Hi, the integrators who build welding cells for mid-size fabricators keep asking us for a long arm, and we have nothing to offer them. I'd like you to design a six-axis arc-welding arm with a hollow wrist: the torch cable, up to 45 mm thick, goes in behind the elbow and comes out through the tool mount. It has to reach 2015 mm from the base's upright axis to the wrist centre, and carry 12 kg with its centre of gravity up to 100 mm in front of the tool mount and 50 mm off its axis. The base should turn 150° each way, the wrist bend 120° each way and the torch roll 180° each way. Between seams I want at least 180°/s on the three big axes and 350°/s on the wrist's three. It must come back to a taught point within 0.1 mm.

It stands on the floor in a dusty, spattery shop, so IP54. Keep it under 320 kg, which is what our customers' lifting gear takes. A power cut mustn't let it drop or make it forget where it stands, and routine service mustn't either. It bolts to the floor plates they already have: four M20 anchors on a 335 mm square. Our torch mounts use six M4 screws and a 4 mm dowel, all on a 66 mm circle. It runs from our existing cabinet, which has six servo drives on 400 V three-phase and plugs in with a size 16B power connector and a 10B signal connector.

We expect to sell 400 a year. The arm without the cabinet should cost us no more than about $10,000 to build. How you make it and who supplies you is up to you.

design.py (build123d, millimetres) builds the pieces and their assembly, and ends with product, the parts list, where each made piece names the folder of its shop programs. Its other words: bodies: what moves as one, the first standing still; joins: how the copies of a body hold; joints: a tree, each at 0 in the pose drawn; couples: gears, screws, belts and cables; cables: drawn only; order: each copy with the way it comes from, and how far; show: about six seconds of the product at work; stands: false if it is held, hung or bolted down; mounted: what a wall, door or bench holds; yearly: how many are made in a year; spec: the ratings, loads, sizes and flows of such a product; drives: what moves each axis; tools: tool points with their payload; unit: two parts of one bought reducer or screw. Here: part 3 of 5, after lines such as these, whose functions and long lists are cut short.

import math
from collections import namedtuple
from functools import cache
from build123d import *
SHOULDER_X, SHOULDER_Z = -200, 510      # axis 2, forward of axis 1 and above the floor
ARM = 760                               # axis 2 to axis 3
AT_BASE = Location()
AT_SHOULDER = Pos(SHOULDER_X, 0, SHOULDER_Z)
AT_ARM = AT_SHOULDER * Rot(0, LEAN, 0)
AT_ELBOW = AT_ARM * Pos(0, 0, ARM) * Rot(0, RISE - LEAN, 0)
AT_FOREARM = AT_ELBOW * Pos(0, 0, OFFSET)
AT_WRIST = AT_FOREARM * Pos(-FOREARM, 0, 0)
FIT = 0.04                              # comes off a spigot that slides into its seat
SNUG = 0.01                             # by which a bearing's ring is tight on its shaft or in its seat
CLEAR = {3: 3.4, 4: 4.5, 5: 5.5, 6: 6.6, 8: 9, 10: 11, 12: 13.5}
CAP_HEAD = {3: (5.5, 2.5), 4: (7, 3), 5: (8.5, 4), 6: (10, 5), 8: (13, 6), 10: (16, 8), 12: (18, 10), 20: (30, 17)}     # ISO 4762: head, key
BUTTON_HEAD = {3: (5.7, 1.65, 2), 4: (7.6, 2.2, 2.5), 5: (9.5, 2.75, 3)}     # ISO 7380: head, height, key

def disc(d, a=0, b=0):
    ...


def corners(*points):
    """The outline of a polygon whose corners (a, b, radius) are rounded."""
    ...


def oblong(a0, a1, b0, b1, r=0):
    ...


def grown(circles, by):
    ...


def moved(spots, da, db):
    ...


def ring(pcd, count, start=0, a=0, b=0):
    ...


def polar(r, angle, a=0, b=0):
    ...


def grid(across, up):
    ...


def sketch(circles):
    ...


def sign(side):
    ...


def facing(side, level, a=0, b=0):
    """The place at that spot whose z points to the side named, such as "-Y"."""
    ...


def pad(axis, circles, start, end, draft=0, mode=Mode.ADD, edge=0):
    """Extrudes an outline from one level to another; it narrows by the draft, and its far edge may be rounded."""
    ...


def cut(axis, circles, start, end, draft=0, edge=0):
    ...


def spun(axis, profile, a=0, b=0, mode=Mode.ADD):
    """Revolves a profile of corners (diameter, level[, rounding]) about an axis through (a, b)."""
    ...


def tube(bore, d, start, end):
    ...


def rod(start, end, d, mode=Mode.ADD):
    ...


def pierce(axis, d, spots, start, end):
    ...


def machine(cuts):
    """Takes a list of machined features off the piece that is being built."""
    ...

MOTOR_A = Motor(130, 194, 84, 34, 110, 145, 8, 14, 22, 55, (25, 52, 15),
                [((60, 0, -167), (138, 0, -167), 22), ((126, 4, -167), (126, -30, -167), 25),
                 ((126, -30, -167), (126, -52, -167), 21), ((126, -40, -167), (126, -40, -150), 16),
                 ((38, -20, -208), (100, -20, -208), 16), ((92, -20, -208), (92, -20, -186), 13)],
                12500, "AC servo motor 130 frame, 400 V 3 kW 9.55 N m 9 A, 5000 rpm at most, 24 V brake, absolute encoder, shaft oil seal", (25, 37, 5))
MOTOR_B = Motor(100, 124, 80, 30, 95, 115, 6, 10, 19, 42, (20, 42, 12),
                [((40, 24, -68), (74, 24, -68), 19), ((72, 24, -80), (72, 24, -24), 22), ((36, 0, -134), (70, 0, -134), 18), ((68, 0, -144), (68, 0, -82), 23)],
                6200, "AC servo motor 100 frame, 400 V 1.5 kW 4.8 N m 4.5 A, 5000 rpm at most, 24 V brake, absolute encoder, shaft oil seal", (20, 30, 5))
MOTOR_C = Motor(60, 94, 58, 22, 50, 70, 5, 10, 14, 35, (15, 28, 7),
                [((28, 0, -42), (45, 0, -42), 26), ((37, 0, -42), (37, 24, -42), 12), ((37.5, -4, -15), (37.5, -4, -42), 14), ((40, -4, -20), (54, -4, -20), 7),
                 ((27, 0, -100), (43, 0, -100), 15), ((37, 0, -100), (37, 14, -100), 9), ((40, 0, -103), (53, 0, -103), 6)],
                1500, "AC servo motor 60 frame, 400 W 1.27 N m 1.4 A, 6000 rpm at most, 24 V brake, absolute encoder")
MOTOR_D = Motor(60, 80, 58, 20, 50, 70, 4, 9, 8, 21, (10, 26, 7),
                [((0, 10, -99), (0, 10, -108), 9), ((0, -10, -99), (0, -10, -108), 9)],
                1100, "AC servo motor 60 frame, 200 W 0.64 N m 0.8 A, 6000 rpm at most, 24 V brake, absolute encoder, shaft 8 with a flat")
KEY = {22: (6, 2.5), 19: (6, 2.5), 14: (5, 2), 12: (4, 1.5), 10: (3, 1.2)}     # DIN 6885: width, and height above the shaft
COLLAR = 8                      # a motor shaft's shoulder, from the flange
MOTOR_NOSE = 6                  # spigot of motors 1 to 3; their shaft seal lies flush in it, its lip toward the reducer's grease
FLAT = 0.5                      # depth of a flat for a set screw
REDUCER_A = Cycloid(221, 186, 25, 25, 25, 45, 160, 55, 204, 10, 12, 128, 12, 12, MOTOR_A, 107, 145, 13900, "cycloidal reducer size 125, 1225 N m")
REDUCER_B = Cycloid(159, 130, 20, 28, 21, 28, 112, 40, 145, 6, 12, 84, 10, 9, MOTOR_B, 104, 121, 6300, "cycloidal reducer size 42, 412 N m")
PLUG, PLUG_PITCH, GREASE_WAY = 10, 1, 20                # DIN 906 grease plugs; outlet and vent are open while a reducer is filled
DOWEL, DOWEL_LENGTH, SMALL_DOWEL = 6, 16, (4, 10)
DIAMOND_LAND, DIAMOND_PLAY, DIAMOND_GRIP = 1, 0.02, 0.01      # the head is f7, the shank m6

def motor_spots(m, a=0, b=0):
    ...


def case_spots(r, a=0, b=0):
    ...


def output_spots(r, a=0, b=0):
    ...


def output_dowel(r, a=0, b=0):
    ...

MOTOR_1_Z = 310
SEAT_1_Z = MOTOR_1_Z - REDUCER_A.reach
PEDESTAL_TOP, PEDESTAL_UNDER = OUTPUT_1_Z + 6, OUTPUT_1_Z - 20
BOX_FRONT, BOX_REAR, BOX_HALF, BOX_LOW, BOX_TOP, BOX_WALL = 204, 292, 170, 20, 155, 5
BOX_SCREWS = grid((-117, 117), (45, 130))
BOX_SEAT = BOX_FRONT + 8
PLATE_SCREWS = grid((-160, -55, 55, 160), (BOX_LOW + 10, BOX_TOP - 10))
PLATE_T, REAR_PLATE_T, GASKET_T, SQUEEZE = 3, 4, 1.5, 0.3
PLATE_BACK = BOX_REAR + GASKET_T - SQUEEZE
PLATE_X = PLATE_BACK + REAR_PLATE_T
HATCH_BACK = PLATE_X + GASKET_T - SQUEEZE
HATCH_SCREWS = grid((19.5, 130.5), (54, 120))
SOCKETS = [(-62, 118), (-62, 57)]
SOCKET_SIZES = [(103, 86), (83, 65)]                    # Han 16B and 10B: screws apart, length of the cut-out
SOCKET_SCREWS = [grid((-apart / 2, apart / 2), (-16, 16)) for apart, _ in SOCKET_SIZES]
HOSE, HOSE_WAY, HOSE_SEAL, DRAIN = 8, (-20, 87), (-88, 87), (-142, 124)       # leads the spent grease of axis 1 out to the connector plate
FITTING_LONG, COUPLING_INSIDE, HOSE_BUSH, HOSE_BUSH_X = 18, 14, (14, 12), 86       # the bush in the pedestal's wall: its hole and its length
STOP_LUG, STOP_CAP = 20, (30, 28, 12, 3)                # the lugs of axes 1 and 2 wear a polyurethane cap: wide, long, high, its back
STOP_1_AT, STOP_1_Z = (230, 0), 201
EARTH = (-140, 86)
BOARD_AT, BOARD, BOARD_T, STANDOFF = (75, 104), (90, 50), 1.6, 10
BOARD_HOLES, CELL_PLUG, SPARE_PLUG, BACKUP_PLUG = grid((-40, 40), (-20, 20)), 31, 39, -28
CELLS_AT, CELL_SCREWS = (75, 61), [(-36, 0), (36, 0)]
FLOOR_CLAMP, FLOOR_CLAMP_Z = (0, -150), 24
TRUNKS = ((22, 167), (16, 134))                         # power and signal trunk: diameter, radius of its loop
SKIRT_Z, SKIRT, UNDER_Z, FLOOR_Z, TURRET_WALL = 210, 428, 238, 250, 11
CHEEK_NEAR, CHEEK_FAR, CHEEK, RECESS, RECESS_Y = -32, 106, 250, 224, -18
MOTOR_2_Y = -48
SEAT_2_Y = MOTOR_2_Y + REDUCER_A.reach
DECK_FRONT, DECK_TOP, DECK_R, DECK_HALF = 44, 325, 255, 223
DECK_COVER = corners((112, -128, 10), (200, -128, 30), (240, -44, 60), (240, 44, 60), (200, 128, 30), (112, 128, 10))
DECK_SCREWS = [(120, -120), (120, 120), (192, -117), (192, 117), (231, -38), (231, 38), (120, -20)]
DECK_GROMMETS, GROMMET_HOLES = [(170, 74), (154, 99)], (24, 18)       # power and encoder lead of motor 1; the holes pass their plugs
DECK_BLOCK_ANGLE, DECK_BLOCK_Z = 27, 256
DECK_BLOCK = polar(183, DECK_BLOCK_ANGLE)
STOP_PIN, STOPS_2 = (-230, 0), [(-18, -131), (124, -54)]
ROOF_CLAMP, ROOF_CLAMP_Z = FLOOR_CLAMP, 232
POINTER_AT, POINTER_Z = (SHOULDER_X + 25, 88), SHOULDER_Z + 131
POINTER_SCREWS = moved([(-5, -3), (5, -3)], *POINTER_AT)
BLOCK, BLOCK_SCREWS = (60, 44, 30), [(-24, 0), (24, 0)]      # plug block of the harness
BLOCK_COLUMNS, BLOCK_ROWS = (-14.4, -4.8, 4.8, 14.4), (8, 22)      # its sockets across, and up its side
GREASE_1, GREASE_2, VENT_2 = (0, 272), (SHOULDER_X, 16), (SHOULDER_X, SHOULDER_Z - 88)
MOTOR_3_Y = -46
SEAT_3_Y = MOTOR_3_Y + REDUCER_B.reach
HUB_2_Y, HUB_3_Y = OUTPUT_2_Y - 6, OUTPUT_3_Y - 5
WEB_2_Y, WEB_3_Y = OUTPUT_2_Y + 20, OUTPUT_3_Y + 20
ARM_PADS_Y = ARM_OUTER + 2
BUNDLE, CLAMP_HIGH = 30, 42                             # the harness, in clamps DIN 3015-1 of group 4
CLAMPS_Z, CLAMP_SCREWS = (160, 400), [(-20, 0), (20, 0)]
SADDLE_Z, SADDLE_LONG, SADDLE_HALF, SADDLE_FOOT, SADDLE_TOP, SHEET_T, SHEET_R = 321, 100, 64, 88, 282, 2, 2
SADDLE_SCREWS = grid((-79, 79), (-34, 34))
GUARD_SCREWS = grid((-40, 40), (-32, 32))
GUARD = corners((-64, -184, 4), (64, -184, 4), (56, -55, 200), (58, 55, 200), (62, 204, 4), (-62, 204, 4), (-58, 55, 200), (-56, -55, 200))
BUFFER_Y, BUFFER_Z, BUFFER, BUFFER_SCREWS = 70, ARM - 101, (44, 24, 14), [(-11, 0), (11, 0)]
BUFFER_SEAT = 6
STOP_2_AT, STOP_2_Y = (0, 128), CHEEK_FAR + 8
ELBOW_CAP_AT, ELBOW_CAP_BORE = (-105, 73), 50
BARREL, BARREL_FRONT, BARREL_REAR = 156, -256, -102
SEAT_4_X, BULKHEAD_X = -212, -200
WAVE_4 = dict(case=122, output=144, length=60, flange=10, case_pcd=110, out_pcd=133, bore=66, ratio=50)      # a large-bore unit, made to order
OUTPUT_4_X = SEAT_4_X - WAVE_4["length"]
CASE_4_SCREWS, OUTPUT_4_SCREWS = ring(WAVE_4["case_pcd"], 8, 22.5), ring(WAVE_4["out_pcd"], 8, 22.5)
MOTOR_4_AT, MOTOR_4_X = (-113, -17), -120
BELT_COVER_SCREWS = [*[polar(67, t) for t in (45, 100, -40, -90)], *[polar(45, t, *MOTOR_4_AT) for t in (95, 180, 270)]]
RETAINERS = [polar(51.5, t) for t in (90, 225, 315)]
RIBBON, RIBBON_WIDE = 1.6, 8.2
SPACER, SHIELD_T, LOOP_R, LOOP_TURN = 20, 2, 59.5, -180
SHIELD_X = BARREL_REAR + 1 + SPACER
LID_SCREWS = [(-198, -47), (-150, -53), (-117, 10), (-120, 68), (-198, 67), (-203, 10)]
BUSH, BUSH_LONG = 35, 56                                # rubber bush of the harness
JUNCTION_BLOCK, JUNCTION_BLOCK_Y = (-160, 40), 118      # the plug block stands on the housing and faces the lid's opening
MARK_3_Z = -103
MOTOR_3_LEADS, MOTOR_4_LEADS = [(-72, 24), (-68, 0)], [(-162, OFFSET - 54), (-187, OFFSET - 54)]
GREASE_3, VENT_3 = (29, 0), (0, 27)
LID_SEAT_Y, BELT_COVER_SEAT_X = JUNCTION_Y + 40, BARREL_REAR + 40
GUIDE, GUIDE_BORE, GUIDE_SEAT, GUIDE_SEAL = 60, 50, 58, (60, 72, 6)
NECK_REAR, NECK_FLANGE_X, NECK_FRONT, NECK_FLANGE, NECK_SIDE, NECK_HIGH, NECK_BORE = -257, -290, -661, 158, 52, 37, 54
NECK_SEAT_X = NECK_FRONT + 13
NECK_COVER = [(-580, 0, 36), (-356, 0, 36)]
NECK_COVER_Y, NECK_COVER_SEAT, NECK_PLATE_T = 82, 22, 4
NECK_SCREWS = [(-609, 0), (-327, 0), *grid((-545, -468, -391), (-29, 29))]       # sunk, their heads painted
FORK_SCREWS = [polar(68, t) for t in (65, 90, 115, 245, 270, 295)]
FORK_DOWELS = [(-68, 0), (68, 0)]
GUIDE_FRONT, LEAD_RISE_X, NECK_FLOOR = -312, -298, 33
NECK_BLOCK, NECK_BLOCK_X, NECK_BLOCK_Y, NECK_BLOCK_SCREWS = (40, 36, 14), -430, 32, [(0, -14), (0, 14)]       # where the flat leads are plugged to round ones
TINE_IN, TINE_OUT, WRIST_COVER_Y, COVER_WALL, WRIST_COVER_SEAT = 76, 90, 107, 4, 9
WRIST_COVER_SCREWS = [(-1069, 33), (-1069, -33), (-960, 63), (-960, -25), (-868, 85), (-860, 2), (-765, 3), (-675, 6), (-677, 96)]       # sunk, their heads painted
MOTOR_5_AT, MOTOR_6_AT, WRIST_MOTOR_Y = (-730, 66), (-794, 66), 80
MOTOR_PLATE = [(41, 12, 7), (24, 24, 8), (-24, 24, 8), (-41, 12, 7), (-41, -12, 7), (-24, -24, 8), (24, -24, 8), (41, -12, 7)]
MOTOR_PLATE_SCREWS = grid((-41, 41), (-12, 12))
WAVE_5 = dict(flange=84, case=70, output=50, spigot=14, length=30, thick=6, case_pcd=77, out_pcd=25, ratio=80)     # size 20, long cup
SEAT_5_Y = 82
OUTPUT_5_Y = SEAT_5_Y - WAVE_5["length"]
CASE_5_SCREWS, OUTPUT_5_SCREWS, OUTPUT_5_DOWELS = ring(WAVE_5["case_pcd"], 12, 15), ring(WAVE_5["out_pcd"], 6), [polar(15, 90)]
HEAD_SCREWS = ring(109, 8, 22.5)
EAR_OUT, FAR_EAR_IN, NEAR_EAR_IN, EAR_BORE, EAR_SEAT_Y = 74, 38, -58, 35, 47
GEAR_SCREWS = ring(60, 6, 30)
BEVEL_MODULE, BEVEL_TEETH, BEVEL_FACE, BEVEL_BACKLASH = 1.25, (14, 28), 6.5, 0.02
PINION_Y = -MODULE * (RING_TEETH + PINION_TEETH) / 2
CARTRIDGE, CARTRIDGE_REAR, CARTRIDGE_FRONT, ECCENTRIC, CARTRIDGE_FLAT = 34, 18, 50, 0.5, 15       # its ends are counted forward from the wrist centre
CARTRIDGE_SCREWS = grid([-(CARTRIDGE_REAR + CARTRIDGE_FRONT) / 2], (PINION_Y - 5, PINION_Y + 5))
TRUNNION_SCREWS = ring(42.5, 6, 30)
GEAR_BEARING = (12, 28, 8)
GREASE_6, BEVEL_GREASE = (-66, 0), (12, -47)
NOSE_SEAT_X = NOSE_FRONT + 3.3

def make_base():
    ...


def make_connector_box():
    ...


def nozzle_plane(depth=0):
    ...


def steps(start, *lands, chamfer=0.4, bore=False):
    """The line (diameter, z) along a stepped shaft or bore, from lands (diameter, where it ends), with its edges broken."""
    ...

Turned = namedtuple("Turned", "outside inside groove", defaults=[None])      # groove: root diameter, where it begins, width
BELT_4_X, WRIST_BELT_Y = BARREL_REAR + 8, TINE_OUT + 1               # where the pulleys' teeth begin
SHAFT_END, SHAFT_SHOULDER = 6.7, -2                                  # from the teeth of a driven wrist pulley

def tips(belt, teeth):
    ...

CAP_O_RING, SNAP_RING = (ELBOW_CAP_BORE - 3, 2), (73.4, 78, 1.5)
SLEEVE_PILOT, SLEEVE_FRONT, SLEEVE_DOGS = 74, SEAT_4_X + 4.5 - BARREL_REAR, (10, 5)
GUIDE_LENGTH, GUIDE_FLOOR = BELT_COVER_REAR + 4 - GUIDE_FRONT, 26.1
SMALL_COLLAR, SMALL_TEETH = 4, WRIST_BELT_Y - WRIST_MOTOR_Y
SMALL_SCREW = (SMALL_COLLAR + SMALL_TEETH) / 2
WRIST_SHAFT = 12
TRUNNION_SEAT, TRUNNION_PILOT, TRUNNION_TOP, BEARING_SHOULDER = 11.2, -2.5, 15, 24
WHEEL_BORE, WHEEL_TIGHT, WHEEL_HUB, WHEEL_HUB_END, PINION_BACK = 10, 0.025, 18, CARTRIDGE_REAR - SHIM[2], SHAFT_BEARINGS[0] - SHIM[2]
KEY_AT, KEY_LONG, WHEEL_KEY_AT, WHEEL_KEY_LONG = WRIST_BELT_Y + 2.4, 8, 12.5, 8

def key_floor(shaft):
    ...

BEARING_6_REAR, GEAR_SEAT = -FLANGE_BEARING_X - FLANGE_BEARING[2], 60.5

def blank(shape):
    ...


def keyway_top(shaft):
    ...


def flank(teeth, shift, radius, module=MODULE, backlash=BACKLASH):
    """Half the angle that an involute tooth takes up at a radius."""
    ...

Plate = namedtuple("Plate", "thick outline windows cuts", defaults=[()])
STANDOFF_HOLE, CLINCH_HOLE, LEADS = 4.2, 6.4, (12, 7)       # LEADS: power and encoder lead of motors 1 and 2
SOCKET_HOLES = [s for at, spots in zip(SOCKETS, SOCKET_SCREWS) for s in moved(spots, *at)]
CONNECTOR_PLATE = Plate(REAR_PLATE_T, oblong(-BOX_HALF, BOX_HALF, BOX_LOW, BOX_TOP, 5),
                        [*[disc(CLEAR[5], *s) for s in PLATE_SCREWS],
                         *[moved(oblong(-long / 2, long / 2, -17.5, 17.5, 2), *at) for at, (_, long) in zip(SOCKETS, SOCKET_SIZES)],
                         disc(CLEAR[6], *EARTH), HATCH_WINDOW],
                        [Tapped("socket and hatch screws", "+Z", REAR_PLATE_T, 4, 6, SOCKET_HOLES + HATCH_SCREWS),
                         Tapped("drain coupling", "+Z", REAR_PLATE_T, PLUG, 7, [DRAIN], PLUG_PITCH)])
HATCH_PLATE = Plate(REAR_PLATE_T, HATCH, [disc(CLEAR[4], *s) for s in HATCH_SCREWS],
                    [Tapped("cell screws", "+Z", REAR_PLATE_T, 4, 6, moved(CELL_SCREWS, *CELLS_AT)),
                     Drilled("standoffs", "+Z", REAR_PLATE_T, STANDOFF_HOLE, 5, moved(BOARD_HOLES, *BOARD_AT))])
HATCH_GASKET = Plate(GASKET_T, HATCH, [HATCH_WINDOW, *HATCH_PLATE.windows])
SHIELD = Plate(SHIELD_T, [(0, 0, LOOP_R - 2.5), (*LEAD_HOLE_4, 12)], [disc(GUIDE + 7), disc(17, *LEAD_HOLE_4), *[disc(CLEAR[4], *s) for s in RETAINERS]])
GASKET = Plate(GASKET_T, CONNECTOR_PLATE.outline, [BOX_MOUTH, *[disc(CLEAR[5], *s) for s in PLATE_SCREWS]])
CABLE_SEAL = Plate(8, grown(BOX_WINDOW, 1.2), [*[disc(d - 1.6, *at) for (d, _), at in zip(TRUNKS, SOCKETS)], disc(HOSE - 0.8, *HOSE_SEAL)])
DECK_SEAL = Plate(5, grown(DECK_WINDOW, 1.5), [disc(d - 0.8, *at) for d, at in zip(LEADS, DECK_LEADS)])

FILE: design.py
DECK_PLATE = Plate(PLATE_T, DECK_COVER, [*[disc(CLEAR[5], *s) for s in DECK_SCREWS], *[disc(d, *at) for d, at in zip(GROMMET_HOLES, DECK_GROMMETS)]])
GUARD_PLATE = Plate(PLATE_T, GUARD, [disc(CLEAR[5], *s) for s in GUARD_SCREWS])
NECK_PLATE = Plate(NECK_PLATE_T, NECK_COVER, [disc(CLEAR[4], *s) for s in NECK_SCREWS])
WRIST_MOTOR_PLATE = Plate(PLATE_T, MOTOR_PLATE, [disc(MOTOR_D.spigot + 0.3), *[disc(CLEAR[4], *s) for s in motor_spots(MOTOR_D)],
                                                 *[[(a - 1.5, b, CLEAR[4] / 2), (a + 1.5, b, CLEAR[4] / 2)] for a, b in MOTOR_PLATE_SCREWS]])
BOARD_PLATE = Plate(BOARD_T, oblong(-BOARD[0] / 2, BOARD[0] / 2, -BOARD[1] / 2, BOARD[1] / 2), [disc(3.2, *s) for s in BOARD_HOLES])
# A folded strip: its middle line (x, z), extruded along y.
Folded = namedtuple("Folded", "thick radius line wide")
SADDLE_HIGH = SADDLE_TOP - ARM_PADS_Y
SADDLE_SIDE = [(SADDLE_FOOT, SHEET_T / 2), (SADDLE_HALF - SHEET_T / 2, SHEET_T / 2), (SADDLE_HALF - SHEET_T / 2, SADDLE_HIGH - SHEET_T / 2)]
SADDLE = Folded(SHEET_T, SHEET_R, [(-x, z) for x, z in SADDLE_SIDE] + SADDLE_SIDE[::-1], SADDLE_LONG)
POINTER_T = 1.5
POINTER = Folded(POINTER_T, POINTER_T, [(-9, POINTER_T / 2), (12, POINTER_T / 2), (12, 17.75), (38, 17.75)], 20)
POINTER_HOLES = [(b - POINTER_AT[1], a - POINTER_AT[0]) for a, b in POINTER_SCREWS]


def plate(shape):
    with BuildPart() as piece:
        pad("Z", shape.outline, 0, shape.thick)
        for window in shape.windows:
            cut("Z", window, -1, shape.thick + 1)
        machine(shape.cuts)
    return piece.part

def fold(shape):
    with BuildLine(Plane.XZ, mode=Mode.PRIVATE) as middle:
        FilletPolyline(*shape.line, radius=shape.radius + shape.thick / 2)
    path = Wire(middle.line.edges())
    section = Plane(path @ 0, x_dir=(0, 1, 0), z_dir=path % 0) * sketch(oblong(-shape.wide / 2, shape.wide / 2, -shape.thick / 2, shape.thick / 2))
    sweep(section, path)


def make_connector_plate():
    return plate(CONNECTOR_PLATE)


def make_plate_gasket():
    return plate(GASKET)


def make_battery_hatch():
    return plate(HATCH_PLATE)


def make_hatch_gasket():
    return plate(HATCH_GASKET)


def make_belt_shield():
    return plate(SHIELD)


def make_cable_seal():
    return plate(CABLE_SEAL)


def make_deck_seal():
    return plate(DECK_SEAL)


def make_deck_cover():
    return plate(DECK_PLATE)


def make_cable_guard():
    return plate(GUARD_PLATE)


def make_neck_plate():
    return plate(NECK_PLATE)


def make_motor_plate():
    return plate(WRIST_MOTOR_PLATE)


def make_battery_board():
    return plate(BOARD_PLATE)


def make_cable_saddle():
    with BuildPart() as saddle:
        fold(SADDLE)
        pierce("Z", CLEAR[5], SADDLE_SCREWS, -1, 4)
        pierce("Z", CLINCH_HOLE, GUARD_SCREWS, SADDLE_HIGH - 4, SADDLE_HIGH + 1)
    return saddle.part


def make_zero_pointer():
    with BuildPart() as pointer:
        fold(POINTER)
        pierce("Z", CLEAR[4], POINTER_HOLES, -1, 3)
    return pointer.part


# ---------------------------------------------------------------- bought: servo motors
def inside_of(m):
    """Bore of the stator room, and the levels of stator, brake and encoder."""
    wide, rear = m.bearing[2], -round(0.68 * m.length)
    return round(0.84 * m.frame), (rear + 3, -wide - 5), (3 - m.length, rear - wide - 3), (6 - m.length - m.cap_length, -m.length - 3)


def motor_bearings(m):
    return -m.bearing[2] - 1, inside_of(m)[2][1] + 3


def keyed(m):
    return m.shaft > 8


def key_on(shaft, start, end):
    wide, high = KEY[shaft]
    pad("X", [(0, start + wide / 2, wide / 2 - 0.02), (0, end - wide / 2, wide / 2 - 0.02)], shaft / 2 - 2, shaft / 2 + high)


def make_motor_housing(m):
    half, notch, large = m.frame / 2, m.pcd / math.sqrt(8) - CAP_HEAD[m.screw][0] / 2 - (2.5 if m.frame > 60 else 0), m.frame > 60
    body = corners(*[polar(math.hypot(a, b), math.degrees(math.atan2(b, a)) + 90 * k) + (r,) for k in range(4)
                     for a, b, r in (((half, notch, 2), (notch + 1, notch + 1, 5), (notch, half, 2))
                                     if large else ((half, notch + 3, 2), (notch + 3, half, 2)))])
    room, stator, brake, encoder = inside_of(m)
    with BuildPart() as housing:
        pad("Z", oblong(-half, half, -half, half, 6 if large else 1.5), 0, -m.flange)
        pad("Z", body, -m.flange, -m.length, edge=1.5)
        pad("Z", oblong(-m.cap / 2, m.cap / 2, -m.cap / 2, m.cap / 2, m.cap / 4.5), -m.length, -m.length - m.cap_length, edge=3)
        if large:
            for a, b in grid((-1, 1), (-1, 1)):                 # lugs of the brake housing
                pad("Z", oblong(a * (half - 7), a * (half - 0.5), b * (notch - 3), b * (notch + 1.5)), -0.78 * m.length, 4 - m.length)
        spun("Z", [(0, 0), (m.spigot - FIT, 0), *([(m.spigot - FIT, 1.6), (m.spigot - 3, 1.6), (m.spigot - 3, 4.4), (m.spigot - FIT, 4.4),
                                                   (m.spigot - FIT, MOTOR_NOSE), (0, MOTOR_NOSE)] if large else [(m.spigot - FIT, 2.5), (0, 2.5)])])
        for start, end, d in m.plugs:
            rod(start, end, d)
        pierce("Z", CLEAR[m.screw] if large else m.screw, motor_spots(m), 1, -m.flange - 0.01)
        pierce("Z", m.bearing[0] + 0.3, [(0, 0)], 7, encoder[0])
        if m.seal:
            pierce("Z", m.seal[1], [(0, 0)], MOTOR_NOSE - m.seal[2], MOTOR_NOSE + 1)
        for d, start, end in ((room, stator[0] - 2, stator[1] + 2), (room, *brake), (m.cap - 8, *encoder),
                              *[(m.bearing[1], z, z + m.bearing[2]) for z in motor_bearings(m)]):
            pierce("Z", d, [(0, 0)], start, end)
    return housing.part


def make_motor_stator(m):
    room, stator, _, _ = inside_of(m)
    with BuildPart() as laminations:
        spun("Z", tube(round(0.56 * room) + 1, room, *stator))
        pierce("Z", round(room / 9), ring(0.76 * room, 12), stator[0] - 1, stator[1] + 1)
    return laminations.part


def make_motor_rotor(m):
    room, stator, brake, encoder = inside_of(m)
    with BuildPart() as rotor:
        spun("Z", [(0, encoder[0] + 3), *steps(encoder[0] + 3, (m.bearing[0] - FIT, COLLAR if keyed(m) else SMALL_COLLAR),
                                               (m.shaft - 0.02, m.shaft_length), chamfer=0.3), (0, m.shaft_length)])
        pad("Z", disc(round(0.56 * room)), *stator)
        pad("Z", disc(0.7 * room), brake[1] - 6, brake[1] - 4)
        if keyed(m):
            key_on(m.shaft, COLLAR + 3, m.shaft_length - 3)
            pierce("Z", end_screw(m), [(0, 0)], m.shaft_length - 18, m.shaft_length + 1)
        else:
            cut("X", oblong(-5, 5, SMALL_COLLAR + 0.5, m.shaft_length + 1), m.shaft / 2 - FLAT, m.shaft)
    return rotor.part


def end_screw(m):
    return 6 if m.shaft > 14 else 5


def make_motor_bearing(m):
    with BuildPart() as bearing:
        spun("Z", tube(*m.bearing[:2], 0, m.bearing[2]))
    return bearing.part


def make_motor_brake(m):
    room, _, brake, _ = inside_of(m)
    with BuildPart() as magnet:
        spun("Z", tube(m.bearing[0] + 4, room, *brake))
        cut("Z", disc(0.7 * room + 2), brake[1] - 6.2, brake[1] - 3.8)
    return magnet.part


def make_motor_encoder(m):
    with BuildPart() as encoder:
        spun("Z", tube(m.bearing[0] + 1, m.cap - 8, *inside_of(m)[3]))
    return encoder.part


# ---------------------------------------------------------------- bought: reducers
# Their teeth, pins, rollers and own seals are left out, and discs and crankshafts ride with the output.
def cycloid_inside(r):
    """Width of a main bearing, length of the pin ring, and the diameters of the carrier and of the crankshafts' circle."""
    wide = r.spigot_length - 11
    return wide, r.length - wide - 15, r.output - 11, round(0.46 * r.spigot)


def make_reducer_case(r):
    wide, pins, _, _ = cycloid_inside(r)
    rear, spigot, seat = -r.spigot_length, r.spigot - FIT, r.spigot - 10
    with BuildPart() as case:
        spun("Z", [(seat, rear), (spigot - 2, rear), (spigot, rear + 1), (spigot, -8), (r.spigot - 5, -8),
                   (r.spigot - 5, -4), (spigot, -4), (spigot, 0), (r.d, 0), (r.d, r.flange),
                   *([(r.spigot, r.flange), (r.spigot, r.nose)] if r.nose > r.flange else []),
                   (r.output + 0.2, r.nose), (r.output + 0.2, pins + wide), (seat, pins + wide), (seat, pins),
                   (seat - 8, pins), (seat - 8, 0), (seat, 0)])
        pierce("Z", CLEAR[r.case_screw], case_spots(r), -0.01, r.flange + 0.01)
        if r.seat < r.flange:
            pierce("Z", CAP_HEAD[r.case_screw][0] + 1, case_spots(r), r.seat, r.flange + 1)
    return case.part


def make_reducer_bearing(r):
    wide, _, carrier, _ = cycloid_inside(r)
    with BuildPart() as bearing:
        spun("Z", tube(carrier + 0.06, r.spigot - 10, 0, wide))
    return bearing.part


def make_reducer_output(r):
    wide, pins, carrier, cranks = cycloid_inside(r)
    with BuildPart() as output:
        spun("Z", [(0.2 * r.spigot, -wide - 1.5), (carrier + 8, -wide - 1.5), (carrier + 8, -wide - 0.05),
                   (carrier, -wide - 0.05), (carrier, -0.5), (0.2 * r.spigot, -0.5)])
        spun("Z", [(GREASE_WAY, pins + 0.5), (carrier, pins + 0.5), (carrier, pins + wide + 0.05), (r.output - FIT, pins + wide + 0.05),
                   (r.output - FIT, r.length - 0.8), (r.output - 1.6, r.length), (GREASE_WAY, r.length)])
        for at in ring(1.2 * cranks, 3):
            pad("Z", disc(0.14 * r.spigot, *at), -1, pins + 1)
        pierce("Z", 0.1 * r.spigot, ring(cranks, 3, 60), -wide - 2, pins + 5)
        pierce("Z", r.out_screw, output_spots(r), pins + 3, r.length + 1)
        pierce("Z", DOWEL, output_dowel(r), r.length - 9, r.length + 1)
    return output.part


def make_reducer_disc(r):
    _, pins, _, cranks = cycloid_inside(r)
    with BuildPart() as wheel:
        spun("Z", tube(0.2 * r.spigot, r.spigot - 21, 0, pins / 2 - 0.5))
        pierce("Z", 0.14 * r.spigot + 6, ring(1.2 * cranks, 3), -1, pins)
        pierce("Z", 0.15 * r.spigot, ring(cranks, 3, 60), -1, pins)
    return wheel.part


THROW = 1.2


def input_pinion(r):
    """Diameter of the input gear's pinion, and where it ends in front of the motor's flange."""
    return r.motor.shaft - 2, r.reach - cycloid_inside(r)[0] - 2


def make_reducer_crank(r):
    wide, pins, _, cranks = cycloid_inside(r)
    with BuildPart() as crank:
        pad("Z", disc(0.1 * r.spigot), -wide - 2, pins + 4)
        pad("Z", disc(cranks - input_pinion(r)[0] - 0.6), 1 - r.spigot_length, -wide - 2)
        for k, throw in enumerate((THROW, -THROW)):
            pad("Z", disc(0.15 * r.spigot, throw), k * pins / 2 + 0.25, (k + 1) * pins / 2 - 0.25)
    return crank.part


def make_input_gear(r):
    m, (pinion, end) = r.motor, input_pinion(r)
    with BuildPart() as gear:
        blank(Turned(steps(COLLAR, (m.shaft + 14, m.shaft_length + 8), (pinion, end)),
                     steps(COLLAR, (m.shaft, m.shaft_length + 0.3), (CLEAR[6], end), bore=True)))
        cut("Z", oblong(0, keyway_top(m.shaft), -KEY[m.shaft][0] / 2, KEY[m.shaft][0] / 2), COLLAR - 1, m.shaft_length)
    return gear.part


def make_wave_4_case():
    with BuildPart() as case:
        d = WAVE_4["case"] - FIT
        spun("Z", [(100.2, 0), (d - 1.6, 0), (d, 0.8), (d, 49), (112, 49), (112, 50.5), (108, 53.5), (112, 56.5), (112, 57), (103, 57), (103, 22), (100.2, 22)])
        pierce("Z", 5, CASE_4_SCREWS, -1, 12)
    return case.part


def make_wave_4_rollers():
    with BuildPart() as rollers:
        spun("Z", [(108.1, 53.5), (112.1, 50.5), (118, 50.5), (122, 53.5), (118, 56.5), (112.1, 56.5)])
    return rollers.part


def make_wave_4_output():
    length, d = WAVE_4["length"], WAVE_4["output"] - FIT
    with BuildPart() as output:
        spun("Z", [(97.6, 2), (100, 2), (100, length - 2), (118, length - 2), (118, 56.5), (122, 53.5), (118, 50.5),
                   (118, length - WAVE_4["flange"]), (d, length - WAVE_4["flange"]), (d, length - 0.8), (d - 1.6, length),
                   (74.2, length), (74.2, length - 5), (97.6, length - 5)])
        pierce("Z", CLEAR[5], OUTPUT_4_SCREWS, length - 12, length + 1)
    return output.part


def make_wave_4_generator():
    with BuildPart() as generator:
        spun("Z", [(SLEEVE_PILOT + 1.2, -14), (84, -14), (84, 4), (97.5, 4), (97.5, 20), (78, 20), (78, 54.9), (74.1, 54.9),
                   (74.1, 59), (WAVE_4["bore"], 59), (WAVE_4["bore"], -4.4), (SLEEVE_PILOT, -4.4), (SLEEVE_PILOT, -13.4)])
        for out in (-1, 1):
            pad("Z", oblong(out * (WAVE_4["bore"] / 2 + 0.4), out * 39, 0.03 - SLEEVE_DOGS[0] / 2, SLEEVE_DOGS[0] / 2 - 0.03), -4, -8.5)
    return generator.part


def make_wave_5_case():
    d, back, front = WAVE_5["case"] - FIT, -WAVE_5["thick"], WAVE_5["length"] - 4
    with BuildPart() as case:
        spun("Z", [(15.1, back), (WAVE_5["flange"], back), (WAVE_5["flange"], 0), (d, 0), (d, front - 1), (d - 2, front),
                   (56.1, front), (56.1, 25), (60.1, 22.5), (56.1, 20), (56.1, 12), (51.2, 12), (51.2, -2), (15.1, -2)])
        pierce("Z", CLEAR[3], CASE_5_SCREWS, back - 1, 0.01)
    return case.part


def make_wave_5_output():
    length, d, spigot = WAVE_5["length"], WAVE_5["output"], WAVE_5["spigot"] - FIT / 2
    with BuildPart() as output:
        spun("Z", [(0, 19), (49.6, 19), (49.6, -1), (51, -1), (51, 19), (56, 19), (56, 20), (60, 22.5), (56, 25), (56, 26.5), (d, 26.5),
                   (d, length - 0.5), (d - 1, length), (spigot, length), (spigot, length + 3.5), (spigot - 1, length + 4), (0, length + 4)])
        pierce("Z", 5, OUTPUT_5_SCREWS, length - 10, length + 1)
        pierce("Z", SMALL_DOWEL[0], OUTPUT_5_DOWELS, length - 6, length + 1)
    return output.part


END_THREAD = 12                 # depth of the M5 thread in the end of a wrist pulley's shaft


def make_wave_5_generator():
    teeth = SEAT_5_Y - WRIST_BELT_Y
    with BuildPart() as generator:
        spun("Z", [(0, teeth - SHAFT_END), *steps(teeth - SHAFT_END, (WRIST_SHAFT - 0.02, teeth - SHAFT_SHOULDER),
                                                  (15, -1.9), (20, 0), (49.5, 9), chamfer=0.3), (0, 9)])
        key_on(WRIST_SHAFT, SEAT_5_Y - KEY_AT - KEY_LONG / 2, SEAT_5_Y - KEY_AT + KEY_LONG / 2)
        pierce("Z", 5, [(0, 0)], teeth - SHAFT_END - 1, teeth - SHAFT_END + END_THREAD)
    return generator.part


# ---------------------------------------------------------------- bought: gears, belts, bearings, seals
def bevel_gear(teeth, mate, hub, hub_end, phase):
    """A straight bevel gear with its apex at the origin and its hub toward +z; phase: where the first gap lies, in pitches."""
    cone, m = math.atan2(teeth, mate), BEVEL_MODULE
    virtual, scale_in = teeth / math.cos(cone), 1 - BEVEL_FACE / (m * math.hypot(teeth, mate) / 2)

    def back(rise):
        return m * teeth / 2 + rise * math.cos(cone), m * mate / 2 - rise * math.sin(cone)

    (tip_r, tip_z), (foot_r, foot_z) = back(0.95 * m), back(-1.7 * m)
    gap = []
    for side in (1, -1):
        for rise in (-1.25, -0.5, 0, 0.5, 1.2)[::side]:
            radius = m * (virtual / 2 + rise)
            angle = math.pi / virtual - flank(virtual, 0, radius, m, BEVEL_BACKLASH)
            r, z = back(radius * math.cos(angle) - m * virtual / 2)
            gap.append(Vector(r, side * radius * math.sin(angle), z))
    space = Solid.make_loft([Wire.make_polygon([p * f for p in gap]) for f in (scale_in - 0.08, 1.05)], ruled=True)
    with BuildPart() as gear:
        spun("Z", [(0, foot_z * scale_in), (2 * foot_r * scale_in, foot_z * scale_in), (2 * tip_r * scale_in, tip_z * scale_in),
                   (2 * tip_r, tip_z), (2 * foot_r, foot_z), *[(hub, foot_z)] * (hub < 2 * foot_r), (hub, hub_end), (0, hub_end)])
        add([Rot(0, 0, 360 * (k + phase) / teeth) * space for k in range(teeth)], mode=Mode.SUBTRACT)
    return gear.part


def make_bevel_pinion():
    """It is too small for a bore, and is cut on its shaft."""
    back, shoulder, end, key = (v + PINION_Y for v in (PINION_BACK, WRIST_BELT_Y + SHAFT_SHOULDER, WRIST_BELT_Y + SHAFT_END, KEY_AT))
    wide = KEY[WRIST_SHAFT][0]
    with BuildPart() as pinion:
        add(bevel_gear(*BEVEL_TEETH, 14, back, 0))
        spun("Z", [(0, back - 1), *steps(back - 1, (GEAR_BEARING[0] + SNUG, shoulder), (WRIST_SHAFT - 0.02, end), chamfer=0.3), (0, end)])
        cut("X", oblong(-wide / 2, wide / 2, key - KEY_LONG / 2, end + 1), key_floor(WRIST_SHAFT), WRIST_SHAFT)
        pierce("Z", 5, [(0, 0)], end - END_THREAD, end + 1)
    return pinion.part


def make_bevel_wheel():
    with BuildPart() as wheel:
        add(bevel_gear(*BEVEL_TEETH[::-1], WHEEL_HUB, WHEEL_HUB_END, 0.5))
        spun("Z", [(0, 0), *steps(0, (WHEEL_BORE, WHEEL_HUB_END), bore=True), (0, WHEEL_HUB_END)], mode=Mode.SUBTRACT)
        cut("Z", oblong(-keyway_top(WHEEL_BORE), 0, -KEY[WHEEL_BORE][0] / 2, KEY[WHEEL_BORE][0] / 2), 0, WHEEL_HUB_END + 1)
    return wheel.part


def make_belt(belt, axis, level, teeth, centres):
    """Drawn without its teeth, lying on the pulleys' tips."""
    inner = [(*at, tips(belt, count) / 2 + 0.02) for at, count in zip(centres, teeth)]
    start, end = (math.copysign(abs(level) + gap, level) if axis == "Y" else level + gap for gap in (0.5, 0.5 + belt.wide))
    with BuildPart() as loop:
        pad(axis, grown(inner, belt.thick), start, end)
        cut(axis, inner, start, end)
    return loop.part


def race(size):
    return round(size[0] + 0.32 * (size[1] - size[0]), 1)


def raceway(d, wide):
    return [(d, wide / 2 - 1.5), (d - 1.2, wide / 2), (d, wide / 2 + 1.5)]


def make_inner_ring(size):
    with BuildPart() as inner:
        spun("Z", [(race(size), 0), *raceway(race(size), size[2]), (race(size), size[2]), *steps(0, (size[0], size[2]), chamfer=0.3, bore=True)[::-1]])
    return inner.part


def make_outer_ring(size):
    """Balls and seals are drawn as one with it; the seals lie a little below the rings' faces."""
    bore, rim, wide = race(size) + 0.1, round(size[0] + 0.68 * (size[1] - size[0]), 1), size[2]
    with BuildPart() as outer:
        spun("Z", [(rim, wide), (rim, wide - 0.4), (bore, wide - 0.4), *raceway(bore, wide)[::-1], (bore, 0.4), (rim, 0.4), (rim, 0),
                   *steps(0, (size[1], wide), chamfer=0.3)])
    return outer.part


def make_lip_seal(size):
    bore, d, wide = size
    with BuildPart() as seal:
        spun("Z", [(bore + 1.6, wide), (bore - 0.3, 1.2), (bore + 1, 0.3), (bore + 2.6, 0.3),
                   (bore + 3.4, wide - 1.5), (d - 2.6, wide - 1.5), (d - 2.6, 0), (d, 0), (d, wide)])
    return seal.part


def make_o_ring(bore, cord):
    with BuildPart() as o_ring:
        Torus((bore + cord) / 2, cord / 2)
    return o_ring.part


def make_ring(bore, d, high):
    with BuildPart() as washer:
        spun("Z", tube(bore, d, 0, high))
    return washer.part


def make_grommet(cable, hole, wall):
    with BuildPart() as grommet:
        spun("Z", [(cable, -wall - 1.5), (hole + 2, -wall - 1.5), (hole + 2, -wall), (hole, -wall), (hole, 0), (hole + 4, 0), (hole + 4, 2, 1), (cable, 2)])
    return grommet.part


# ---------------------------------------------------------------- bought: fasteners and harness parts
def hex_socket(key, top, deep):
    cut("Z", corners(*ring(key / math.cos(math.pi / 6), 6)), top + 1, top - deep)


def shank(d, length):
    tip = min(0.12 * d, 0.6)
    return [(0, -length), (d - 2 * tip, -length), (d, tip - length), (d, 0)]


@cache
def make_cap_screw(d, length):
    head, key = CAP_HEAD[d]
    with BuildPart() as screw:
        spun("Z", [*shank(d, length), (head, 0), (head, 0.9 * d), (head - 0.18 * d, d), (0, d)])
        hex_socket(key, d, 0.55 * d)
    return screw.part


@cache
def make_button_screw(d, length):
    head, high, key = BUTTON_HEAD[d]
    with BuildPart() as screw:
        spun("Z", [*shank(d, length), (head, 0), (head, 0.15 * high), (0.72 * head, high, 0.25 * head), (0, high)])
        hex_socket(key, high, 0.7 * high)
    return screw.part


@cache
def make_set_screw(d, length):
    with BuildPart() as screw:
        spun("Z", [*shank(d, length), (0, 0)])
        hex_socket(d / 2, 0, 0.4 * length)
    return screw.part


def make_nut(d, across, high):
    with BuildPart() as nut:
        pad("Z", corners(*ring(across / math.cos(math.pi / 6), 6)), 0, high)
        cut("Z", disc(d), -1, high + 1)
    return nut.part


def make_clinch_nut():
    with BuildPart() as nut:
        spun("Z", [(5, -0.9), (CLINCH_HOLE, -0.9), (CLINCH_HOLE, 0), (8.7, 0), (8.7, 2), (5, 2)])
    return nut.part


def make_snap_ring():
    with BuildPart() as clip:
        spun("Z", tube(*SNAP_RING[:2], 0, SNAP_RING[2]))
        cut("Z", oblong(0, SNAP_RING[1], -2, 2), -1, 3)
    return clip.part


def make_spacer():
    with BuildPart() as spacer:
        pad("Z", corners(*ring(7 / math.cos(math.pi / 6), 6)), 0, SPACER)
        spun("Z", [*shank(4, 8), (0, 0)])
        cut("Z", disc(4), SPACER + 1, SPACER - 9)
    return spacer.part


def make_dowel(d, length):
    with BuildPart() as pin:
        spun("Z", [(0, 0), *steps(0, (d, length), chamfer=d / 10), (0, length)])
    return pin.part


def make_diamond_pin(d, length):
    """The lower half is the round shank; the head bears on two lands at +y and -y, and leaves room along x."""
    head = d - DIAMOND_PLAY
    land = math.sqrt(head ** 2 - DIAMOND_LAND ** 2) / 2
    waist = DIAMOND_LAND / 2 + land * math.tan(math.radians(30))
    with BuildPart() as pin:
        spun("Z", [(0, 0), *steps(0, (d + DIAMOND_GRIP, length / 2), (head, length), chamfer=d / 10), (0, length)])
        for out in (-1, 1):
            flanks = [(out * a, b) for a, b in ((DIAMOND_LAND / 2, -land), (waist, 0), (DIAMOND_LAND / 2, land), (d, land), (d, -land))]
            cut("Z", corners(*flanks), length / 2, length + 1)
    return pin.part


def make_key(shaft, long, round_ends=True):
    wide = KEY[shaft][0]
    with BuildPart() as key:
        pad("Z", [(0, out * (long - wide) / 2, wide / 2 - 0.01) for out in (-1, 1)] if round_ends
            else oblong(0.01 - wide / 2, wide / 2 - 0.01, -long / 2, long / 2), 0, wide)
    return key.part


def make_shrink_sleeve():
    """Shrunk on the guide tube, it closes the groove of the leads along the whole of the shaft that spins round them."""
    inside = [c for out in (-1, 1) for c in ((0, 0, (GUIDE - FIT) / 2), (GUIDE_FLOOR + 1.5 * RIBBON, out * (RIBBON_WIDE - RIBBON / 2), RIBBON / 2))]
    ends = OUTPUT_4_X - GUIDE_FRONT + 2, SHIELD_X - GUIDE_FRONT
    with BuildPart() as sleeve:
        pad("Z", grown(inside, 0.5), *ends)
        cut("Z", inside, *ends)
    return sleeve.part


def make_bore_cap(d):
    with BuildPart() as cap:
        spun("Z", [(0, 0), (d, 0), (d, 3.5), (d - 4, 3.5), (d - 4, 1.5), (0, 1.5)])
    return cap.part


def make_stop_cap():
    """Its back lies on z = 0, and its cheeks hang down on both sides of the lug."""
    wide, long, high, back = STOP_CAP
    with BuildPart() as cap:
        pad("Y", oblong(-wide / 2, wide / 2, back - high, back, 1.5), -long / 2, long / 2)
        cut("Y", oblong(-STOP_LUG / 2, STOP_LUG / 2, -high, 0), -long, long)
        pierce("Z", CLEAR[5], [(0, 0)], -1, back + 1)
    return cap.part


def make_hose_fitting():
    with BuildPart() as fitting:
        pad("Z", corners(*ring(13 / math.cos(math.pi / 6), 6)), 0, 6)
        spun("Z", [*shank(PLUG, 8), (12, 0), (12, FITTING_LONG), (0, FITTING_LONG)])
        pierce("Z", 5, [(0, 0)], -9, 7)
        pierce("Z", HOSE, [(0, 0)], 6, FITTING_LONG + 1)
    return fitting.part


def make_drain_coupling():
    """With its screw cap on; the hose is pushed over its tail."""
    with BuildPart() as coupling:
        pad("Z", corners(*ring(13 / math.cos(math.pi / 6), 6)), 0, 5)
        spun("Z", [(0, -COUPLING_INSIDE), (6, -COUPLING_INSIDE), (6, -6), (PLUG, -6), (PLUG, 0), (12, 0), (12, 16, 1), (0, 16)])
        pierce("Z", 4.5, [(0, 0)], -COUPLING_INSIDE - 1, 13)
    return coupling.part


def make_buffer():
    with BuildPart() as buffer:
        pad("Z", oblong(-BUFFER[0] / 2, BUFFER[0] / 2, -BUFFER[1] / 2, BUFFER[1] / 2, 4), 0, BUFFER[2], edge=2)
        pierce("Z", CLEAR[8], BUFFER_SCREWS, -1, 20)
        pierce("Z", 14, BUFFER_SCREWS, BUFFER_SEAT, 20)
    return buffer.part


def make_socket(k):
    """The power socket has pins and the signal socket sleeves; both have two locking levers, drawn open."""
    half, cut_out = (v / 2 for v in SOCKET_SIZES[k])
    with BuildPart() as socket:
        pad("Z", oblong(-half - 5, half + 5, -21.5, 21.5, 4), 0, 5)
        pad("Z", oblong(5.5 - half, half - 5.5, -21.5, 21.5, 5), 5, 29)
        pad("Z", oblong(3 - cut_out, cut_out - 3, -17, 17, 2), 0, -18)
        cut("Z", oblong(8.5 - half, half - 8.5, -18.5, 18.5, 3), 12, 30)
        if k:
            pad("Z", oblong(15.5 - half, half - 15.5, -16, 16, 2), 12, 25)
            pierce("Z", 2.5, grid(range(-18, 19, 6), range(-12, 14, 5)), 18, 26)
        else:
            for at in grid(range(-27, 28, 6), (-9, -3, 3, 9)):
                pad("Z", disc(2.5, *at), 12, 24)
        for end in (-1, 1):
            rod((end * (half + 12), -24, 14), (end * (half + 12), 24, 14), 6)
            for side in (-1, 1):
                pad("Y", [(end * (half - 22), 16, 6), (end * (half + 12), 14, 4)], side * 21.4, side * 24)
        pierce("Z", CLEAR[4], SOCKET_SCREWS[k], -1, 6)
    return socket.part


def make_cell_pack():
    with BuildPart() as pack:
        pad("Z", oblong(-42, 42, -7, 7, 3), 0, 4)
        pad("Z", oblong(-29, 29, -16, 16, 2), 0, 9)
        for b in (-7.5, 7.5):
            rod((-25, b, 10), (25, b, 10), 14.3)
        pierce("Z", CLEAR[4], CELL_SCREWS, -1, 5)
    return pack.part


def keyed_socket(a, b, wide, high):
    """The outline of a socket with one corner cut off, so that its plug goes in one way only."""
    return moved(corners((-wide / 2, -high / 2), (wide / 2, -high / 2), (wide / 2, high / 2 - 2), (wide / 2 - 2, high / 2), (-wide / 2, high / 2)), a, b)


def make_plug_block():
    across, along, high = BLOCK
    with BuildPart() as block:
        pad("Z", oblong(-across / 2, across / 2, -along / 2, along / 2, 3), 0, high, edge=1.5)
        for a, row in grid(BLOCK_COLUMNS, (0, 1)):
            cut("Z", keyed_socket(a, 16 * row - 5, 8, 12), high + 1, high - 8)
            cut("Y", keyed_socket(a, BLOCK_ROWS[row], 8, 12), -along, 8 - along / 2)
        pierce("Z", CLEAR[4], BLOCK_SCREWS, -1, high)
        pierce("Z", 8, BLOCK_SCREWS, high - 2, high + 1)
    return block.part


NECK_SOCKETS, NECK_BLOCK_SEAT = (-12.6, -4.2, 4.2, 12.6), 12


def make_wrist_plug_block():
    long, across, high = NECK_BLOCK
    with BuildPart() as block:
        pad("Z", oblong(-long / 2, long / 2, -across / 2, across / 2, 1), 0, high)
        for b, end in grid(NECK_SOCKETS, (-1, 1)):
            cut("X", keyed_socket(b, high / 2, 7, 11), end * long, end * (long / 2 - 8))
        cut("Z", keyed_socket(0, 0, 10, 7), high + 1, high - 8)      # for a second cell pack
        pierce("Z", CLEAR[3], NECK_BLOCK_SCREWS, -1, high)
        pierce("Z", 6, NECK_BLOCK_SCREWS, NECK_BLOCK_SEAT, high + 1)
    return block.part


TWIN_HIGH = 33


def make_twin_clamp():
    """Two halves, drawn as one."""
    with BuildPart() as clamp:
        pad("Z", oblong(-15, 15, -32, 28, 4), 0, TWIN_HIGH)
        for d, radius in TRUNKS:
            pierce("X", d, [(-radius - FLOOR_CLAMP[1], TWIN_HIGH / 2)], -16, 16)
        pierce("Z", CLEAR[6], [(0, 0)], -1, TWIN_HIGH + 1)
    return clamp.part


def make_bundle_clamp():
    """Two halves, drawn as one."""
    with BuildPart() as clamp:
        pad("Z", oblong(-29.5, 29.5, -15, 15, 4), 0, CLAMP_HIGH)
        pierce("Y", BUNDLE, [(0, CLAMP_HIGH / 2)], -16, 16)
        pierce("Z", CLEAR[6], CLAMP_SCREWS, -1, CLAMP_HIGH + 1)
    return clamp.part


# ---------------------------------------------------------------- where everything sits
def places(frame, side, level, spots=((0, 0),)):
    return [frame * facing(side, level, *s) for s in spots]


def lifted(frames, *heights):
    return [at * Pos(0, 0, z) for at in frames for z in heights]


MOTORS_A = [facing("-Z", MOTOR_1_Z), AT_SHOULDER * facing("+Y", MOTOR_2_Y)]
MOTORS_B = [AT_ELBOW * facing("+Y", MOTOR_3_Y) * Rot(0, 0, 180)]
MOTORS_C = [AT_FOREARM * facing("+X", MOTOR_4_X, *MOTOR_4_AT) * Rot(0, 0, -90)]
MOTORS_D = [AT_FOREARM * facing("+Y", WRIST_MOTOR_Y, *MOTOR_5_AT), AT_FOREARM * facing("-Y", -WRIST_MOTOR_Y, *MOTOR_6_AT)]
CASES_A = [facing("-Z", SEAT_1_Z), AT_SHOULDER * facing("+Y", SEAT_2_Y)]
OUTPUTS_A = [facing("-Z", SEAT_1_Z), AT_ARM * facing("+Y", SEAT_2_Y)]
CASES_B = [AT_ELBOW * facing("+Y", SEAT_3_Y)]
OUTPUTS_B = [AT_ARM * facing("+Y", SEAT_3_Y, 0, ARM)]
AT_WAVE_4, AT_WAVE_5 = AT_FOREARM * facing("-X", SEAT_4_X), AT_WRIST * facing("-Y", SEAT_5_Y)
AT_SLEEVE = AT_FOREARM * facing("+X", BARREL_REAR)
AT_FLANGE, AT_BEVEL_SHAFT = AT_WRIST * facing("-X", 0), AT_WRIST * facing("-Y", 0)
AT_PINION = AT_WRIST * facing("-X", 0, PINION_Y, 0) * Rot(0, 0, 180)
AT_PULLEYS = [AT_WRIST * facing("+Y", WRIST_BELT_Y), AT_WRIST * facing("-Y", -WRIST_BELT_Y)]
AT_BLOCKS = [Pos(*DECK_BLOCK, DECK_BLOCK_Z) * Rot(0, 0, DECK_BLOCK_ANGLE), AT_FOREARM * facing("+Y", JUNCTION_BLOCK_Y, *JUNCTION_BLOCK) * Rot(0, 0, 180)]
AT_NECK_BLOCK = AT_FOREARM * facing("+Y", NECK_BLOCK_Y, NECK_BLOCK_X)
AT_STOP_CAPS = [Pos(*STOP_1_AT, STOP_1_Z) * Rot(0, 0, 90), AT_ARM * facing("-Y", STOP_2_Y, *STOP_2_AT)]
AT_BUSH = AT_FOREARM * Location(nozzle_plane(BUSH_LONG + 0.5))
HATCH_X, BOARD_X = HATCH_BACK + REAR_PLATE_T, HATCH_BACK + REAR_PLATE_T - STANDOFF

DUST_SEAL = (REDUCER_B.output - 2.6, 152, HUB_3_Y - SEAT_3_Y - REDUCER_B.nose)
WIDE_WASHER, END_WASHER = (4.3, 12, 1), (5.3, 15, 1.2)       # ISO 7093
AT_RETAINERS = places(AT_FOREARM, "+X", BARREL_REAR, RETAINERS)
AT_GUIDE_TUBE = AT_FOREARM * facing("+X", GUIDE_FRONT)
AT_ELBOW_CAP = AT_ELBOW * facing("-Y", MOTOR_3_Y, *ELBOW_CAP_AT)
AT_LEAD_BUSHES = places(AT_ELBOW, "+Y", MOTOR_3_Y, MOTOR_3_LEADS) + places(AT_ELBOW, "+Y", -57, MOTOR_4_LEADS)
AT_PULLEY_WASHERS, AT_END_WASHER = lifted(AT_PULLEYS, SHAFT_END + 0.3), lifted(MOTORS_C, MOTOR_C.shaft_length + 0.3)


def main_bearings(r, frames):
    return lifted(frames, -cycloid_inside(r)[0], cycloid_inside(r)[1])


def cycloid_discs(r, frames):
    return [at * Pos(throw, 0, k * cycloid_inside(r)[1] / 2 + 0.25) for at in frames for k, throw in enumerate((THROW, -THROW))]


def crankshafts(r, frames):
    return [at * Pos(*s) for at in frames for s in ring(cycloid_inside(r)[3], 3, 60)]


def on_flange(m, frames):
    return [p for at in frames for p in places(at, "-Z", -m.flange, motor_spots(m))]


def on_case(r, frames):
    return [p for at in frames for p in places(at, "+Z", r.seat, case_spots(r))]


# All screws go in with thread locker, which also seals those that pass a wall; covers and flanges lie on liquid gasket. Neither is drawn.
CAP, BUTTON, GRUB = "ISO4762", "ISO7380", "ISO4026"
Screws = namedtuple("Screws", "standard d length places painted", defaults=[False])
SCREWS = {
    "Box screw": Screws(CAP, 6, 20, places(AT_BASE, "+X", BOX_SEAT, BOX_SCREWS)),
    "Plate screw": Screws(BUTTON, 5, 12, places(AT_BASE, "+X", PLATE_X, PLATE_SCREWS), True),
    "Socket screw": Screws(CAP, 4, 10, places(AT_BASE, "+X", PLATE_X + 5, SOCKET_HOLES)),
    "Earth screw": Screws(CAP, 6, 16, places(AT_BASE, "-X", PLATE_BACK, [EARTH])),
    "Hatch screw": Screws(BUTTON, 4, 10, places(AT_BASE, "+X", HATCH_X, HATCH_SCREWS), True),
    "Board screw": Screws(CAP, 3, 6, places(AT_BASE, "-X", BOARD_X - BOARD_T, moved(BOARD_HOLES, *BOARD_AT))),
    "Cell pack screw": Screws(CAP, 4, 8, places(AT_BASE, "-X", HATCH_BACK - 4, moved(CELL_SCREWS, *CELLS_AT))),
    "Twin clamp screw": Screws(CAP, 6, 40, [facing("+Z", FLOOR_CLAMP_Z + TWIN_HIGH, *FLOOR_CLAMP), facing("-Z", ROOF_CLAMP_Z - TWIN_HIGH, *ROOF_CLAMP)]),
    "Large output screw": Screws(CAP, 12, 40, places(AT_BASE, "-Z", PEDESTAL_UNDER, output_spots(REDUCER_A))
                                 + places(AT_ARM, "+Y", WEB_2_Y, output_spots(REDUCER_A)), True),
    "Large case screw": Screws(CAP, 10, 45, on_case(REDUCER_A, CASES_A)),
    "Large motor screw": Screws(CAP, 8, 30, on_flange(MOTOR_A, MOTORS_A)),
    "Large input gear screw": Screws(CAP, 6, 50, lifted(MOTORS_A, input_pinion(REDUCER_A)[1])),
    "Stop screw": Screws(CAP, 20, 35, places(AT_BASE, "-Z", SKIRT_Z + 1, [STOP_PIN])),
    "Deck cover screw": Screws(BUTTON, 5, 12, places(AT_BASE, "+Z", DECK_TOP, DECK_SCREWS), True),
    "Plug block screw": Screws(CAP, 4, 35, [p for at in AT_BLOCKS for p in places(at, "+Z", BLOCK[2] - 2, BLOCK_SCREWS)]),
    "Pointer screw": Screws(BUTTON, 4, 8, places(AT_BASE, "+Z", POINTER_Z + POINTER_T, POINTER_SCREWS)),
    "Elbow output screw": Screws(CAP, 10, 35, places(AT_ARM, "+Y", WEB_3_Y, output_spots(REDUCER_B, 0, ARM)), True),
    "Buffer screw": Screws(CAP, 8, 20, places(AT_ARM, "-Y", BUFFER_Y - BUFFER_SEAT, moved(BUFFER_SCREWS, 0, BUFFER_Z))),
    "Stop cap screw": Screws(BUTTON, 5, 12, lifted(AT_STOP_CAPS, STOP_CAP[3])),
    "Bundle clamp screw": Screws(CAP, 6, 50, [p for z in CLAMPS_Z for p in places(AT_ARM, "+Y", ARM_PADS_Y + CLAMP_HIGH, moved(CLAMP_SCREWS, 0, z))]),
    "Saddle screw": Screws(CAP, 5, 12, places(AT_ARM, "+Y", ARM_PADS_Y + SHEET_T, moved(SADDLE_SCREWS, 0, SADDLE_Z))),
    "Guard screw": Screws(BUTTON, 5, 8, places(AT_ARM, "+Y", SADDLE_TOP + PLATE_T, moved(GUARD_SCREWS, 0, SADDLE_Z))),
    "Elbow case screw": Screws(CAP, 6, 35, on_case(REDUCER_B, CASES_B)),
    "Elbow motor screw": Screws(CAP, 6, 20, on_flange(MOTOR_B, MOTORS_B)),
    "Elbow input gear screw": Screws(CAP, 6, 60, lifted(MOTORS_B, input_pinion(REDUCER_B)[1])),
    "Lid screw": Screws(CAP, 5, 50, places(AT_FOREARM, "+Y", LID_SEAT_Y, LID_SCREWS), True),
    "Belt cover screw": Screws(CAP, 5, 50, places(AT_FOREARM, "+X", BELT_COVER_SEAT_X, BELT_COVER_SCREWS), True),
    "Forearm case screw": Screws(CAP, 5, 20, places(AT_FOREARM, "+X", BULKHEAD_X, CASE_4_SCREWS)),
    "Forearm output screw": Screws(CAP, 5, 20, places(AT_FOREARM, "+X", OUTPUT_4_X + WAVE_4["flange"], OUTPUT_4_SCREWS)),
    "Forearm motor screw": Screws(CAP, 5, 25, places(AT_FOREARM, "+X", BARREL_REAR, motor_spots(MOTOR_C, *MOTOR_4_AT))),
    "Forearm pulley screw": Screws(CAP, 5, 12, lifted(AT_END_WASHER, END_WASHER[2])),
    "Shield screw": Screws(BUTTON, 4, 8, places(AT_FOREARM, "+X", SHIELD_X + SHIELD_T, RETAINERS)),
    "Neck cover screw": Screws(CAP, 4, 30, places(AT_FOREARM, "-Y", -NECK_SIDE - NECK_COVER_SEAT, NECK_SCREWS), True),
    "Neck plate screw": Screws(BUTTON, 4, 12, places(AT_FOREARM, "+Y", NECK_SIDE + NECK_PLATE_T, NECK_SCREWS), True),
    "Wrist plug block screw": Screws(CAP, 3, 16, places(AT_NECK_BLOCK, "+Z", NECK_BLOCK_SEAT, NECK_BLOCK_SCREWS)),
    "Fork screw": Screws(CAP, 6, 25, places(AT_FOREARM, "+X", NECK_SEAT_X, FORK_SCREWS), True),
    "Wrist cover screw": Screws(CAP, 4, 16, [p for side in ("+Y", "-Y")
                                             for p in places(AT_FOREARM, side, sign(side) * (TINE_OUT + WRIST_COVER_SEAT), WRIST_COVER_SCREWS)], True),
    "Motor plate screw": Screws(CAP, 4, 12, [p for at in MOTORS_D for p in places(at, "+Z", PLATE_T, MOTOR_PLATE_SCREWS)]),
    "Wrist motor screw": Screws(CAP, 4, 10, [p for at in MOTORS_D for p in places(at, "+Z", PLATE_T, motor_spots(MOTOR_D))]),
    "Pulley set screw": Screws(GRUB, 4, 6, [at * facing("+X", MOTOR_D.shaft / 2 - FLAT + 6, 0, SMALL_SCREW) for at in MOTORS_D]),
    "Wrist pulley screw": Screws(BUTTON, 5, 12, lifted(AT_PULLEY_WASHERS, END_WASHER[2])),
    "Wrist case screw": Screws(BUTTON, 3, 12, places(AT_WAVE_5, "-Z", -WAVE_5["thick"], CASE_5_SCREWS)),
    "Wrist output screw": Screws(CAP, 5, 12, places(AT_WRIST, "-Y", EAR_SEAT_Y, OUTPUT_5_SCREWS)),
    "Trunnion screw": Screws(CAP, 3, 16, places(AT_WRIST, "-Y", -EAR_OUT - TRUNNION_SEAT, TRUNNION_SCREWS)),
    "Cartridge set screw": Screws(GRUB, 5, 10, places(AT_WRIST, "+Z", ECCENTRIC + CARTRIDGE_FLAT + 10, CARTRIDGE_SCREWS)),
    "Nose screw": Screws(CAP, 3, 12, places(AT_WRIST, "-X", NOSE_SEAT_X, HEAD_SCREWS), True),
    "Ring gear screw": Screws(CAP, 4, 25, places(AT_FLANGE, "-Z", GEAR_SEAT, GEAR_SCREWS)),
}
GREASE_PLUGS = [facing("+Y", CHEEK_FAR - 1, *GREASE_1), facing("+Z", SHOULDER_Z + CHEEK / 2 - 1, *GREASE_2), facing("-Y", RECESS_Y + 1, *VENT_2),
                AT_ARM * facing("+Y", WEB_2_Y + 1), AT_ARM * facing("+Y", WEB_3_Y + 1, 0, ARM),
                AT_ELBOW * facing("+X", 90, *GREASE_3), AT_ELBOW * facing("-Z", MARK_3_Z + 1, *VENT_3),
                AT_WRIST * facing("+Y", 63.5, *GREASE_6), AT_WRIST * facing("+Z", 26.5, *BEVEL_GREASE)]
AT_FORK_DOWELS = places(AT_FOREARM, "-X", NECK_FRONT + DOWEL_LENGTH / 2, FORK_DOWELS)
DIAMOND_PINS = [*[at * facing(side, r.length - sign(side) * DOWEL_LENGTH / 2, *output_dowel(r)[0])
                  for r, at, side in ((REDUCER_A, OUTPUTS_A[0], "-Z"), (REDUCER_A, OUTPUTS_A[1], "+Z"), (REDUCER_B, OUTPUTS_B[0], "-Z"))], AT_FORK_DOWELS[1]]
AT_SMALL_PIN = AT_WRIST * facing("+Y", OUTPUT_5_Y - SMALL_DOWEL[1] / 2, *OUTPUT_5_DOWELS[0]) * Rot(0, 0, 90)
MOTOR_O_RINGS, CASE_O_RINGS = ((MOTOR_A.spigot - 3, 2), (MOTOR_B.spigot - 3, 2)), ((REDUCER_A.spigot - 5, 3), (REDUCER_B.spigot - 5, 3))


def each(spots, piece):
    return [at * piece for at in spots]


def screws(name):
    s = SCREWS[name]
    return each(s.places, {CAP: make_cap_screw, BUTTON: make_button_screw, GRUB: make_set_screw}[s.standard](s.d, s.length))


if __name__ == "__main__":
    assembly = Compound(children=[
        AT_BASE * make_base(),  # Base-1
        AT_BASE * make_connector_box(),  # Connector box-1
        facing("+X", BOX_FRONT + 1) * make_cable_seal(),  # Cable seal-1
        facing("+X", BOX_REAR - SQUEEZE / 2) * make_plate_gasket(),  # Plate gasket-1
        facing("+X", PLATE_BACK) * make_connector_plate(),  # Connector plate-1
        facing("+X", PLATE_X, *SOCKETS[0]) * make_socket(0),  # Socket-1
        facing("+X", PLATE_X, *SOCKETS[1]) * make_socket(1),  # Signal socket-1
        facing("+X", PLATE_X, *DRAIN) * make_drain_coupling(),  # Drain coupling-1
        facing("-Z", PEDESTAL_UNDER) * make_hose_fitting(),  # Hose fitting-1
